Subject: Fuse link for voltage transformers, 40.5 kV

Hello,

We build indoor 40.5 kV switchgear. Each cubicle has a voltage transformer on every phase, and we need a current-limiting fuse link to stand in series with its primary winding. In normal service it carries a few milliamperes for twenty years or more. When the winding fails, or ferroresonance overloads it, the link must open before the transformer burns. We would take about 50,000 a year. It is a mid-priced item: a failed one costs far more than the link.

It must fit our existing fuse bases. Their sprung clips take a cylindrical ferrule 25 mm across (±0.2) and 25 mm long, with centres 440 mm apart. The end stops want 465 mm (±2) over the flat ends. Our fitters push the link in sideways and pull it out by its body, without tools, on an isolated and earthed circuit. They replace it whole.

Ratings, to IEC 60282-1 and GB/T 15166.2:
- 40.5 kV, 50 Hz, and 0.5 A continuously in still air at 40 °C, with no more than 20 W lost.
- A lasting overload of 1.5 A must open it within ten minutes.
- It must break 50 kA, and its switching surge must stay under 126 kV.

Other live parts and wiring are close by, so no flame, gas or debris may come out when it operates. Afterwards the full voltage stands across the link until somebody changes it, so we need at least 360 mm of air between its live ends. The cubicles are clean, but the air can be damp, and damp must not get inside.

Please send us a proposal.

Regards,
Switchgear purchasing

## Design

## What the ratings ask of the wire

Three demands pull against each other.

- **Short circuit.** The supply peaks at 40.5 × √2 = 57 kV. The arc must exceed that to force the current to zero, in a closed body.
- **Small overload.** 1.5 A is only three times the rated current, yet it must open the link.
- **Loss.** 20 W at 0.5 A allows 20 / 0.5² = 80 ohm.

The fuse bases fix the ends at 25 mm across and 465 mm over all. Gas pressure is unknown until a breaking test; I allow 5 MPa.

## Getting enough wire into 465 mm

| Choice | Option | Verdict |
|---|---|---|
| Arc control | Vented tube | Throws out gas; ruled out |
| | **Closed tube packed with quartz sand** | Sand cools the arc and freezes to an insulating glass |
| Wire path | Straight wire, 0.46 m | Needs 57,000 / 460 = 124 V/mm of arc, more than I would count on |
| | Free-hanging coil | 0.02 N of pull stresses 0.1 mm wire wound 6 mm across to 8 × 0.02 × 6 / (π × 0.1³) = 306 MPa in shear; it would yield as sand goes in |
| | **Coil on a ribbed core** | 1.8 m of wire needs only 32 V/mm |
| Wire gauge | 0.1 mm throughout | 100 ohm, 25 W; too much loss |
| | **0.1 mm in the middle, 0.15 mm at the ends** | 63 ohm, 16 W |
| End closure | One cap with a filling hole and plug | Puts another seal in the face that meets the end stop |
| | **Slotted inner cap under a plain outer cap** | Solder, fill, then close dry |

## Three coils in series

Each coil has 32 turns at 4.6 mm pitch. Pulled taut over the ribs, it holds about 0.61 m of wire.

Manganin has 25 times copper's resistivity. Copper heating equally per millimetre would have to be 0.02 mm thick, too fine to wind and weld reliably.

Resistance is 0.00043 × 610 / 0.00785 = 33 ohm in the middle, and 15 ohm in each end. The loss is 0.5² × 63 = 16 W.

In a fault the thin zone goes first. Melting manganin takes about 11,600 A²s/mm⁴, so 0.00785² × 11,600 = 0.7 A²s. Leaving out the link's own resistance, a 50 kA fault rises at 22 A/µs and reaches that in 16 µs, at about 360 A. The thicker ends follow, so the arc voltage should rise in two steps and moderate the surge.

## Opening at only three times the rated current

At 0.5 A in 40 °C air I estimate 125 °C in the middle coil and 80 °C in the ends. Heating goes with current squared, so at 1.5 A the middle would reach about 40 + 9 × 85 = 805 °C. Manganin melts near 960 °C: the wire alone would glow and never open.

One turn of 0.5 mm tin solder wire is therefore melted on at the middle, between two ribs. Tin melts at 232 °C and dissolves the copper alloy until it parts. I estimate four minutes at 1.5 A.

## A core that leaves the wire in sand

On a plain rod the wire would lie against ceramic all along. A star of six ribs, 6 mm across and 1 mm thick, touches it only at the tips and leaves just over 1 mm of sand beneath. In the 15 mm bore, 4.35 mm of sand lies outside the coil.

The fired core's length strays 1%, or 4.55 mm. Its brass end caps therefore set the length: they are cemented on in a jig, 462.6 mm over their noses, and the core enters each by 5.4 to 10 mm. Four ears, 14 mm across, centre the core in the bore and let sand pass between them; two of them carry the wire's welds.

## Closing the ends

The length builds up from the tube: 462.4 + 2 × (0.5 + 0.8) = 465 mm.

The **inner cap** is cemented on a ground seat 22.35 mm across. Its dish sinks the soldered nose below the top. Four slots, 3 × 7 mm, pass the sand, and the webs between them flex as tube and core expand differently. The cement covers π × 22.4 × 21 = 1,480 mm². At 3 MPa it holds 4.4 kN, against 2.0 kN from 5 MPa of gas.

The **outer cap** is pressed over it, 23.4 on 23.5 mm, each ±0.03. It is both contact and seal. The nominal 0.1 mm stretches it 0.43%, just past yield, so the grip changes little with size there. At the loosest, 0.04 mm, I estimate 2.5 kN of grip. Gas that passes the slots and spreads under the whole floor pushes with 5 × 430 = 2.15 kN.

## Pieces at 50,000 links a year

| Piece | Material | Process | What it asks of the shape |
|---|---|---|---|
| Tube | Porcelain, glazed | Extruded, fired, cut off, seats diamond ground | Firing strays 3%, so lengths and seats are cut afterwards; chamfered edges |
| Outer cap | Copper ETP 0.8, nickel plated | Blanked, drawn, sized | Inner corner 1.7, about two thicknesses |
| Inner cap | Copper ETP 0.5, tin plated | Drawn, dished, sized, pierced | Dish only three thicknesses deep |
| Core | Cordierite C410 | Extruded, cut green, fired | One section throughout; no grinding |
| Core cap | Brass C260 0.4, bare | Drawn with a flange, trimmed | Rounded nose and flange |
| Coils | Manganin | Wound on the core, micro-welded | Stock gauges, one pitch |

Porcelain suits the tube because its surface must hold 40.5 kV after operation; a resin-bonded tube could char and track. At the seat, its thinnest wall behind the end chamfer, 5 MPa gives 5 × (11.175² + 7.5²) / (11.175² − 7.5²) = 13 MPa of hoop stress, against some 90 MPa bending strength.

Bought in: the tin solder wire and washed, dried quartz sand. The room round the core is 73 cm³; at 1.65 g/cm³ that takes 121 g.

## Solder first, sand last

1. Cement the core caps on the core in the jig.
2. Wind the coils under 0.5 N, weld the laps and ends, and melt on the tin. Wash, dry and measure.
3. Cement the first inner cap on the tube.
4. Slide the core in until its nose stands in the socket, 0.4 mm under the top.
5. Cement the second inner cap on; cure.
6. Solder both noses with no-clean rosin.
7. Press on one outer cap. Stand the link up, then pour and tap in the sand through the slots.
8. Press on the other outer cap and measure the resistance.

## Check against the brief

| Target | Verdict |
|---|---|
| Ferrule 25 ±0.2 across, 25 long | Length met. Diameter not shown: 23.53 + 2 × 0.8 = 25.13 at most with a true 0.8 wall, so strip and nickel must keep within the 0.035 a side that is left |
| Centres 440, ends 465 ±2 | Met: 440 and 465 nominal, set by a tube cut after firing |
| Sideways change, no tools | Met: plain ferrules, held by the clips alone |
| 0.5 A at 40 °C | To be tested; 125 °C estimated at the hottest wire |
| Loss up to 20 W | Met by calculation: 16 W; manganin's resistance changes by under 1% up to 125 °C |
| 1.5 A opens in 10 min | To be tested; 4 min estimated |
| 40.5 kV, 50 kA to both standards | To be tested |
| Nothing thrown out | Missed: the outer cap has no positive lock; flame, gas and debris also to be tested |
| Surge under 126 kV | To be tested |
| 360 mm of air | Met: 415 mm between cap rims |
| Full voltage held until the change | To be tested on blown links |
| Damp kept out for 20 years | To be tested |
| 20 years at a few milliamperes | Not shown: the heat is negligible, but joints and cement need an ageing test |
| 50,000 a year | Not shown: the processes suit it, but winding, welding and curing times must be worked out |
| Middle price | Not costed; pieces and labour must be priced before release |

I accept one weak spot:

- Both cap diameters need ±0.03 mm, which drawing achieves only with a sizing stage.

Two I don't accept.

Creepage is also 415 mm, only 10 mm per kV. That suits clean, dry cubicles and nothing dirtier, but the air here can be damp. The buyer must say whether water condenses in them; if it does, the tube needs sheds to lengthen the path.

The outer cap has no lock beyond its press fit, whose margin over my gas allowance is small at the loosest fit, even before heat and years of creep slacken the copper, and the allowance itself needs the breaking test. A cap shot off among live parts could hurt someone, so it must be positively locked to the inner cap before release. The likeliest lock is the outer cap's own rim, which stands 1.2 mm past the inner cap, rolled in behind it. Only 0.5 mm lies between that rim and the porcelain seat. Still to be worked out are a lip steep enough not to ride open, a way to roll it without cracking the seat, and the force it holds, tried by pulling caps off. The model doesn't have this lock yet.

design.py (build123d, millimetres) builds the pieces and their assembly, and ends with product, the parts list, where each made piece names the folder of its shop programs. Its other words: joins: how the copies of a body hold; flexible: thin and springy; order: each copy with the way it comes from, and how far; part_of: the larger machine; in_place: wound, tied or threaded where it sits; yearly: how many are made in a year; spec: the ratings, loads, sizes and flows of such a product; tools: tool points with their payload; fills: oil, gas, sand, potting or vacuum in a vessel, not drawn; tolerances: datums, sizes and fits that matter, by piece.

FILE: design.py
"""High-voltage current-limiting fuse link for a voltage transformer: 40.5 kV, 0.5 A, 50 kA."""
import math

from build123d import *


LENGTH = 465

# Outer cap: the 25 mm ferrule of 25 x 465 voltage transformer links (type XRNP), gripped by the base's clip
CAP_D = 25
CAP_L = 25
CAP_R = 2.5
CAP_T = 0.8
CAP_BORE = CAP_D - 2 * CAP_T

# Core: a star of thin ribs, on whose tips the wire lies with sand all round it
CORE_D = 6
CORE_L = 455
RIBS, RIB_T, RIB_ROOT_R = 6, 1, 0.5

# Core cap: the wire's terminal
CORE_CAP_T = 0.4
CORE_CAP_PLAY = 0.2  # on the diameter, for cement
CORE_CAP_D = CORE_D + CORE_CAP_PLAY + 2 * CORE_CAP_T
CORE_CAP_L = 11.5  # deep enough for the 1% that the core's length strays in firing
CORE_CAP_R = 1.2  # at the flange, and at the nose, which leads into the inner cap
EARS, EAR_W, EAR_SPAN, EAR_ROOT_R = 4, 4, 14, 1  # centre the core in the tube and keep the wire off its wall

# Inner cap
CAP_FIT = 0.1  # interference in the outer cap, which stretches over it
FIT_TOL = 0.03  # either way, on both diameters of that fit
INNER_D = CAP_BORE + CAP_FIT
INNER_L = 23  # backs the ferrule all along the clip
INNER_R = 2  # leads the outer cap on
INNER_T = 0.5
INNER_BORE = INNER_D - 2 * INNER_T
DISH_D, DISH_H, DISH_R = 13, 1.5, 1  # sinks the solder below the top
SOCKET_D = CORE_CAP_D + 0.2  # with room for solder
SLOTS, SLOT_W, SLOT_L, SLOT_AT = 4, 3, 7, 6.2  # pass the sand; the webs between them flex as the tube warms

# Tube
TUBE_D = 25
TUBE_L = LENGTH - 2 * (CAP_T + INNER_T)
TUBE_BORE = 15  # leaves 4.4 of sand over the wire
SEAT_PLAY = 0.15  # on the diameter, for cement
SEAT_D = INNER_BORE - SEAT_PLAY
SEAT_CHAMFER = 1.5
RIM_GAP = 0.4
BODY_L = LENGTH - 2 * (CAP_L + RIM_GAP)
SHOULDER_CHAMFER = 0.4
SHOULDER_R = 0.4  # at the root of the seat

# Element: three coils in series, the middle one thinner; 1.8 m of wire (45 mm a kV), 63 ohm
END_WIRE = 0.15
MIDDLE_WIRE = 0.1
END_R, MIDDLE_R = (CORE_D + END_WIRE) / 2, (CORE_D + MIDDLE_WIRE) / 2  # drawn round; the wire runs taut from rib to rib
PITCH = 4.6
TURNS = 32  # in each coil
LAP = 150  # degrees over which two coils lie side by side for the weld
LEAD_L, WELD_AT, LEAD_R = 3, 5.5, 1  # from the last rib to the flange, and to the weld on the ear; its bends
BEAD_WIRE = 0.5
ZONE_L = TURNS * PITCH
RISE = math.atan(PITCH / (2 * math.pi * END_R))
LEAD_H = LEAD_L * math.tan(RISE)

# Places, from the middle of the link
INNER_Z = LENGTH / 2 - CAP_T
COIL_END = 1.5 * ZONE_L - PITCH * LAP / 360 + (END_WIRE + MIDDLE_WIRE) / 2 / math.cos(RISE)
EAR_Z = COIL_END + LEAD_H + END_WIRE / 2
EAR_TURN = math.degrees(math.atan(WELD_AT / END_R))

UPRIGHT = (Align.CENTER, Align.CENTER, Align.MIN)


def make_tube():
    """Glazed porcelain body, ground at each end to one plain seat."""
    with BuildPart() as tube:
        Cylinder(SEAT_D / 2, TUBE_L)
        chamfer(tube.edges().filter_by(GeomType.CIRCLE), SEAT_CHAMFER)
        Cylinder(TUBE_D / 2, BODY_L)
        chamfer(tube.edges().filter_by(GeomType.CIRCLE).group_by(SortBy.RADIUS)[-1], SHOULDER_CHAMFER)
        seat_edges = tube.edges().filter_by(GeomType.CIRCLE).group_by(SortBy.RADIUS)[1]
        fillet(seat_edges.sort_by(Axis.Z)[1:3], SHOULDER_R)
        Hole(TUBE_BORE / 2)
    return tube.part


def make_outer_cap(length=CAP_L):
    """Closed ferrule: the contact, and the lid on the sand."""
    with BuildPart() as cap:
        Cylinder(CAP_D / 2, length, align=UPRIGHT)
        fillet(cap.edges().sort_by(Axis.Z)[0], CAP_R)
        offset(amount=-CAP_T, openings=cap.faces().sort_by(Axis.Z)[-1])
    return cap.part


def inner_cup(length):
    """The inner cap as drawn, with its dished top."""
    with BuildPart() as cup:
        Cylinder(INNER_D / 2, length, align=UPRIGHT)
        corner = cup.edges().sort_by(Axis.Z)[0]
        Cone(DISH_D / 2, DISH_D / 2 - DISH_H, DISH_H, align=UPRIGHT, mode=Mode.SUBTRACT)
        fillet(cup.edges(Select.LAST).filter_by(GeomType.CIRCLE), DISH_R)
        fillet(corner, INNER_R)
        offset(amount=-INNER_T, openings=cup.faces().sort_by(Axis.Z)[-1])
    return cup.part


def make_inner_cap():
    """Cup with a socket for the core cap, and filling slots round it."""
    with BuildPart() as cap:
        add(inner_cup(INNER_L))
        with BuildSketch():
            Circle(SOCKET_D / 2)
            with PolarLocations(SLOT_AT, SLOTS):
                SlotOverall(SLOT_L, SLOT_W, rotation=90)
        extrude(amount=DISH_H + INNER_T, mode=Mode.SUBTRACT)
    return cap.part


def make_core():
    """Ribbed ceramic rod that holds the element at its pitch, in the middle of the sand."""
    with BuildPart() as core:
        with BuildSketch() as star:
            with PolarLocations(0, RIBS // 2, start_angle=180 / RIBS, angular_range=180):
                SlotOverall(CORE_D, RIB_T)
            fillet(star.vertices().sort_by_distance((0, 0, 0))[:RIBS], RIB_ROOT_R)
        extrude(amount=CORE_L / 2, both=True)
    return core.part


def core_cup(flange_d):
    """The core cap as drawn, with a round flange."""
    wall, top = (CORE_CAP_D - CORE_CAP_T) / 2, CORE_CAP_L - CORE_CAP_T / 2
    with BuildPart() as cup:
        with BuildSketch(Plane.XZ):
            with BuildLine():
                FilletPolyline((0, CORE_CAP_T / 2), (wall, CORE_CAP_T / 2), (wall, top), (flange_d / 2, top), radius=CORE_CAP_R - CORE_CAP_T / 2)
            trace(line_width=CORE_CAP_T)
        revolve()
    return cup.part


def make_core_cap():
    """Flanged cup, trimmed to ears between which the sand runs."""
    with BuildPart() as cap:
        add(core_cup(EAR_SPAN + 1))
        with BuildSketch() as outline:
            Circle(CORE_CAP_D / 2 + CORE_CAP_R)
            with PolarLocations((EAR_SPAN - EAR_W) / 4, EARS):
                SlotCenterToCenter((EAR_SPAN - EAR_W) / 2, EAR_W)
            fillet(outline.vertices().sort_by_distance((0, 0, 0))[:2 * EARS], EAR_ROOT_R)
        extrude(amount=CORE_CAP_L, mode=Mode.INTERSECT)
    return cap.part


def wire(path, d):
    """Round wire along a path; its section is a circle in twelve arcs."""
    start = Plane(path @ 0, z_dir=path % 0)
    section = Face(Wire([Edge.make_circle(d / 2, start, angle, angle + 30) for angle in range(0, 360, 30)]))
    with BuildPart() as bent:
        sweep(section, path, is_frenet=True)
    return bent.part


def make_middle_coil():
    """The thin zone, which melts first."""
    with BuildLine() as path:
        Helix(PITCH, ZONE_L, MIDDLE_R, center=(0, 0, -ZONE_L / 2))
    return wire(path.wire(), MIDDLE_WIRE)


def make_end_coil():
    """A thick zone, whose end runs straight off the last rib to an ear of the core cap, and on to the next ear."""
    weld = Vector(END_R, WELD_AT, LEAD_H)
    with BuildLine() as path:
        Helix(PITCH, ZONE_L, END_R, center=(0, 0, -ZONE_L))
        FilletPolyline((END_R, 0, 0), (END_R, LEAD_L, LEAD_H), weld, weld.rotate(Axis.Z, 360 / EARS), radius=LEAD_R)
    return wire(path.wire(), END_WIRE)


def make_bead():
    """One turn of tin, melted on between two ribs: from about 1.1 A it dissolves the copper alloy wire and parts it."""
    with BuildPart() as bead:
        Torus((MIDDLE_WIRE + BEAD_WIRE) / 2, BEAD_WIRE / 2)
    return bead.part


if __name__ == "__main__":
    middle = Location((0, 0, CAP_D / 2), (0, -90, 0))
    ends = [middle * Rot(flip, 0, 0) * Rot(0, 0, -LAP) for flip in (0, 180)]
    inner_cap, outer_cap, core_cap, end_coil = make_inner_cap(), make_outer_cap(), make_core_cap(), make_end_coil()
    assembly = Compound(children=[
        middle * make_tube(),  # Tube-1
        *[end * Location((0, 0, LENGTH / 2), (180, 0, 0)) * outer_cap for end in ends],  # Outer cap
        *[end * Location((0, 0, INNER_Z), (180, 0, 0)) * inner_cap for end in ends],  # Inner cap
        middle * make_core(),  # Core-1
        *[end * Location((0, 0, EAR_Z + CORE_CAP_L), (180, 0, -EAR_TURN)) * core_cap for end in ends],  # Core cap
        *[end * Location((0, 0, COIL_END)) * end_coil for end in ends],  # End coil
        middle * make_middle_coil(),  # Middle coil-1
        middle * Location((MIDDLE_R, 0, 0), (math.degrees(RISE) - 90, 0, 0)) * make_bead(),  # Overload bead-1
    ])

product = {
    "name": "High-voltage current-limiting fuse link for voltage transformers, 40.5 kV 0.5 A",
    "yearly": 50000,
    "part_of": "voltage transformer cubicle of 40.5 kV switchgear",
    "pieces": {
        "Tube": {"folder": "tube", "material": "porcelain", "finish": "#efe3d8 glaze"},  # alumina porcelain C120
        "Outer cap": {"folder": "outer_cap", "material": "copper ETP", "finish": "nickel"},
        "Inner cap": {"folder": "inner_cap", "material": "copper ETP", "finish": "tin"},
        "Core": {"folder": "core", "material": "ceramic C410", "finish": "#e6dcc3 ceramic"},
        "Core cap": {"folder": "core_cap", "material": "brass C260", "finish": "brass"},
        "End coil": {"folder": "end_coil", "material": "manganin copper alloy", "finish": "copper", "flexible": True},
        "Middle coil": {"folder": "middle_coil", "material": "manganin copper alloy", "finish": "copper", "flexible": True},
        "Overload bead": {"bought": "rosin-cored tin solder wire 0.5, one turn", "material": "tin", "finish": "tin", "grams": 0.003},  # drawn as wound, before it is melted to a bead
    },
    "joins": [
        *[["Core-1", f"Core cap-{n}", "glue"] for n in (1, 2)],  # ceramic cement, set in a jig that gives the length over the noses
        *[[f"End coil-{n}", f"Core cap-{n}", "weld"] for n in (1, 2)],  # a resistance micro-weld on each of two ears
        *[[f"End coil-{n}", "Middle coil-1", "weld"] for n in (1, 2)],  # resistance micro-weld on the lap
        ["Overload bead-1", "Middle coil-1", "solder"],
        *[["Tube-1", f"Inner cap-{n}", "glue"] for n in (1, 2)],  # heat-cured epoxy cement all round the seat: it holds the cap and shuts out damp
        *[[f"Core cap-{n}", f"Inner cap-{n}", "solder"] for n in (1, 2)],  # with no-clean rosin; the fillet in the dish isn't drawn
        *[[f"Inner cap-{n}", f"Outer cap-{n}", "press"] for n in (1, 2)],  # contact and seal
    ],
    "tolerances": {
        "Outer cap": {"features": [{"at": [CAP_BORE / 2, 0, CAP_L / 2], "size": [-FIT_TOL, FIT_TOL]}]},
        "Inner cap": {"features": [{"at": [INNER_D / 2, 0, INNER_L / 2], "size": [-FIT_TOL, FIT_TOL]}]},
    },
    "fills": [{"in": "Tube-1", "of": "quartz sand", "litres": round((math.pi * TUBE_BORE**2 / 4 - RIBS * RIB_T * CORE_D / 2) * TUBE_L / 1e6, 3)}],  # the whole bore round the core: it cools the wire and puts out the arc
    "order": [
        {"put": ["Tube-1"]},
        {"group": "element", "steps": [
            {"put": ["Core-1"]},
            {"put": ["Core cap-1"], "from": [-1, 0, 0], "travel": 15},
            {"put": ["Core cap-2"], "from": [1, 0, 0], "travel": 15},
            {"put": ["End coil-1"], "in_place": "wound"},  # under 0.5 N of tension, which keeps the turns fast on the ribs
            {"put": ["Middle coil-1"], "in_place": "wound"},
            {"put": ["End coil-2"], "in_place": "wound"},
            {"put": ["Overload bead-1"], "in_place": "wound"},  # the wound core is then washed, dried and measured
        ]},
        {"put": ["Inner cap-1"], "from": [-1, 0, 0], "travel": 30},
        {"put": ["@element"], "from": [1, 0, 0], "travel": LENGTH},  # it slides down the bore on its ears, to a stop in the jig that keeps each nose 0.4 under the top
        {"put": ["Inner cap-2"], "from": [1, 0, 0], "travel": 30},
        {"put": ["Outer cap-1"], "from": [-1, 0, 0], "travel": 40},  # once the cement has cured and both noses are soldered
        {"put": ["Outer cap-2"], "from": [1, 0, 0], "travel": 40},  # the sand is first tapped in through the slots, with the link upright; that has no step here
    ],
    "spec": {
        "size": [LENGTH, CAP_D, CAP_D], "grams": 530,
        "volts": 40500, "amps": 0.5, "hz": 50, "ka": 50, "watts_lost": 16, "cooling": "AN", "ip": 0,
        "bil_kv": 185,  # belongs to the base that the link sits in
        "hot": {"Middle coil-1": 125, "End coil-1": 80, "End coil-2": 80},  # in packed sand, at 0.5 A in air of 40 C
        "mates": [["Outer cap-1", "fuse 25x465"], ["Outer cap-2", "fuse 25x465"]],  # 25 across, 25 long, centres 440 apart
        "swap": {"pull": [0, 0, 1], "grip": "Tube-1", "release": "pull from the spring clips", "live": False, "tools": False},
    },
}
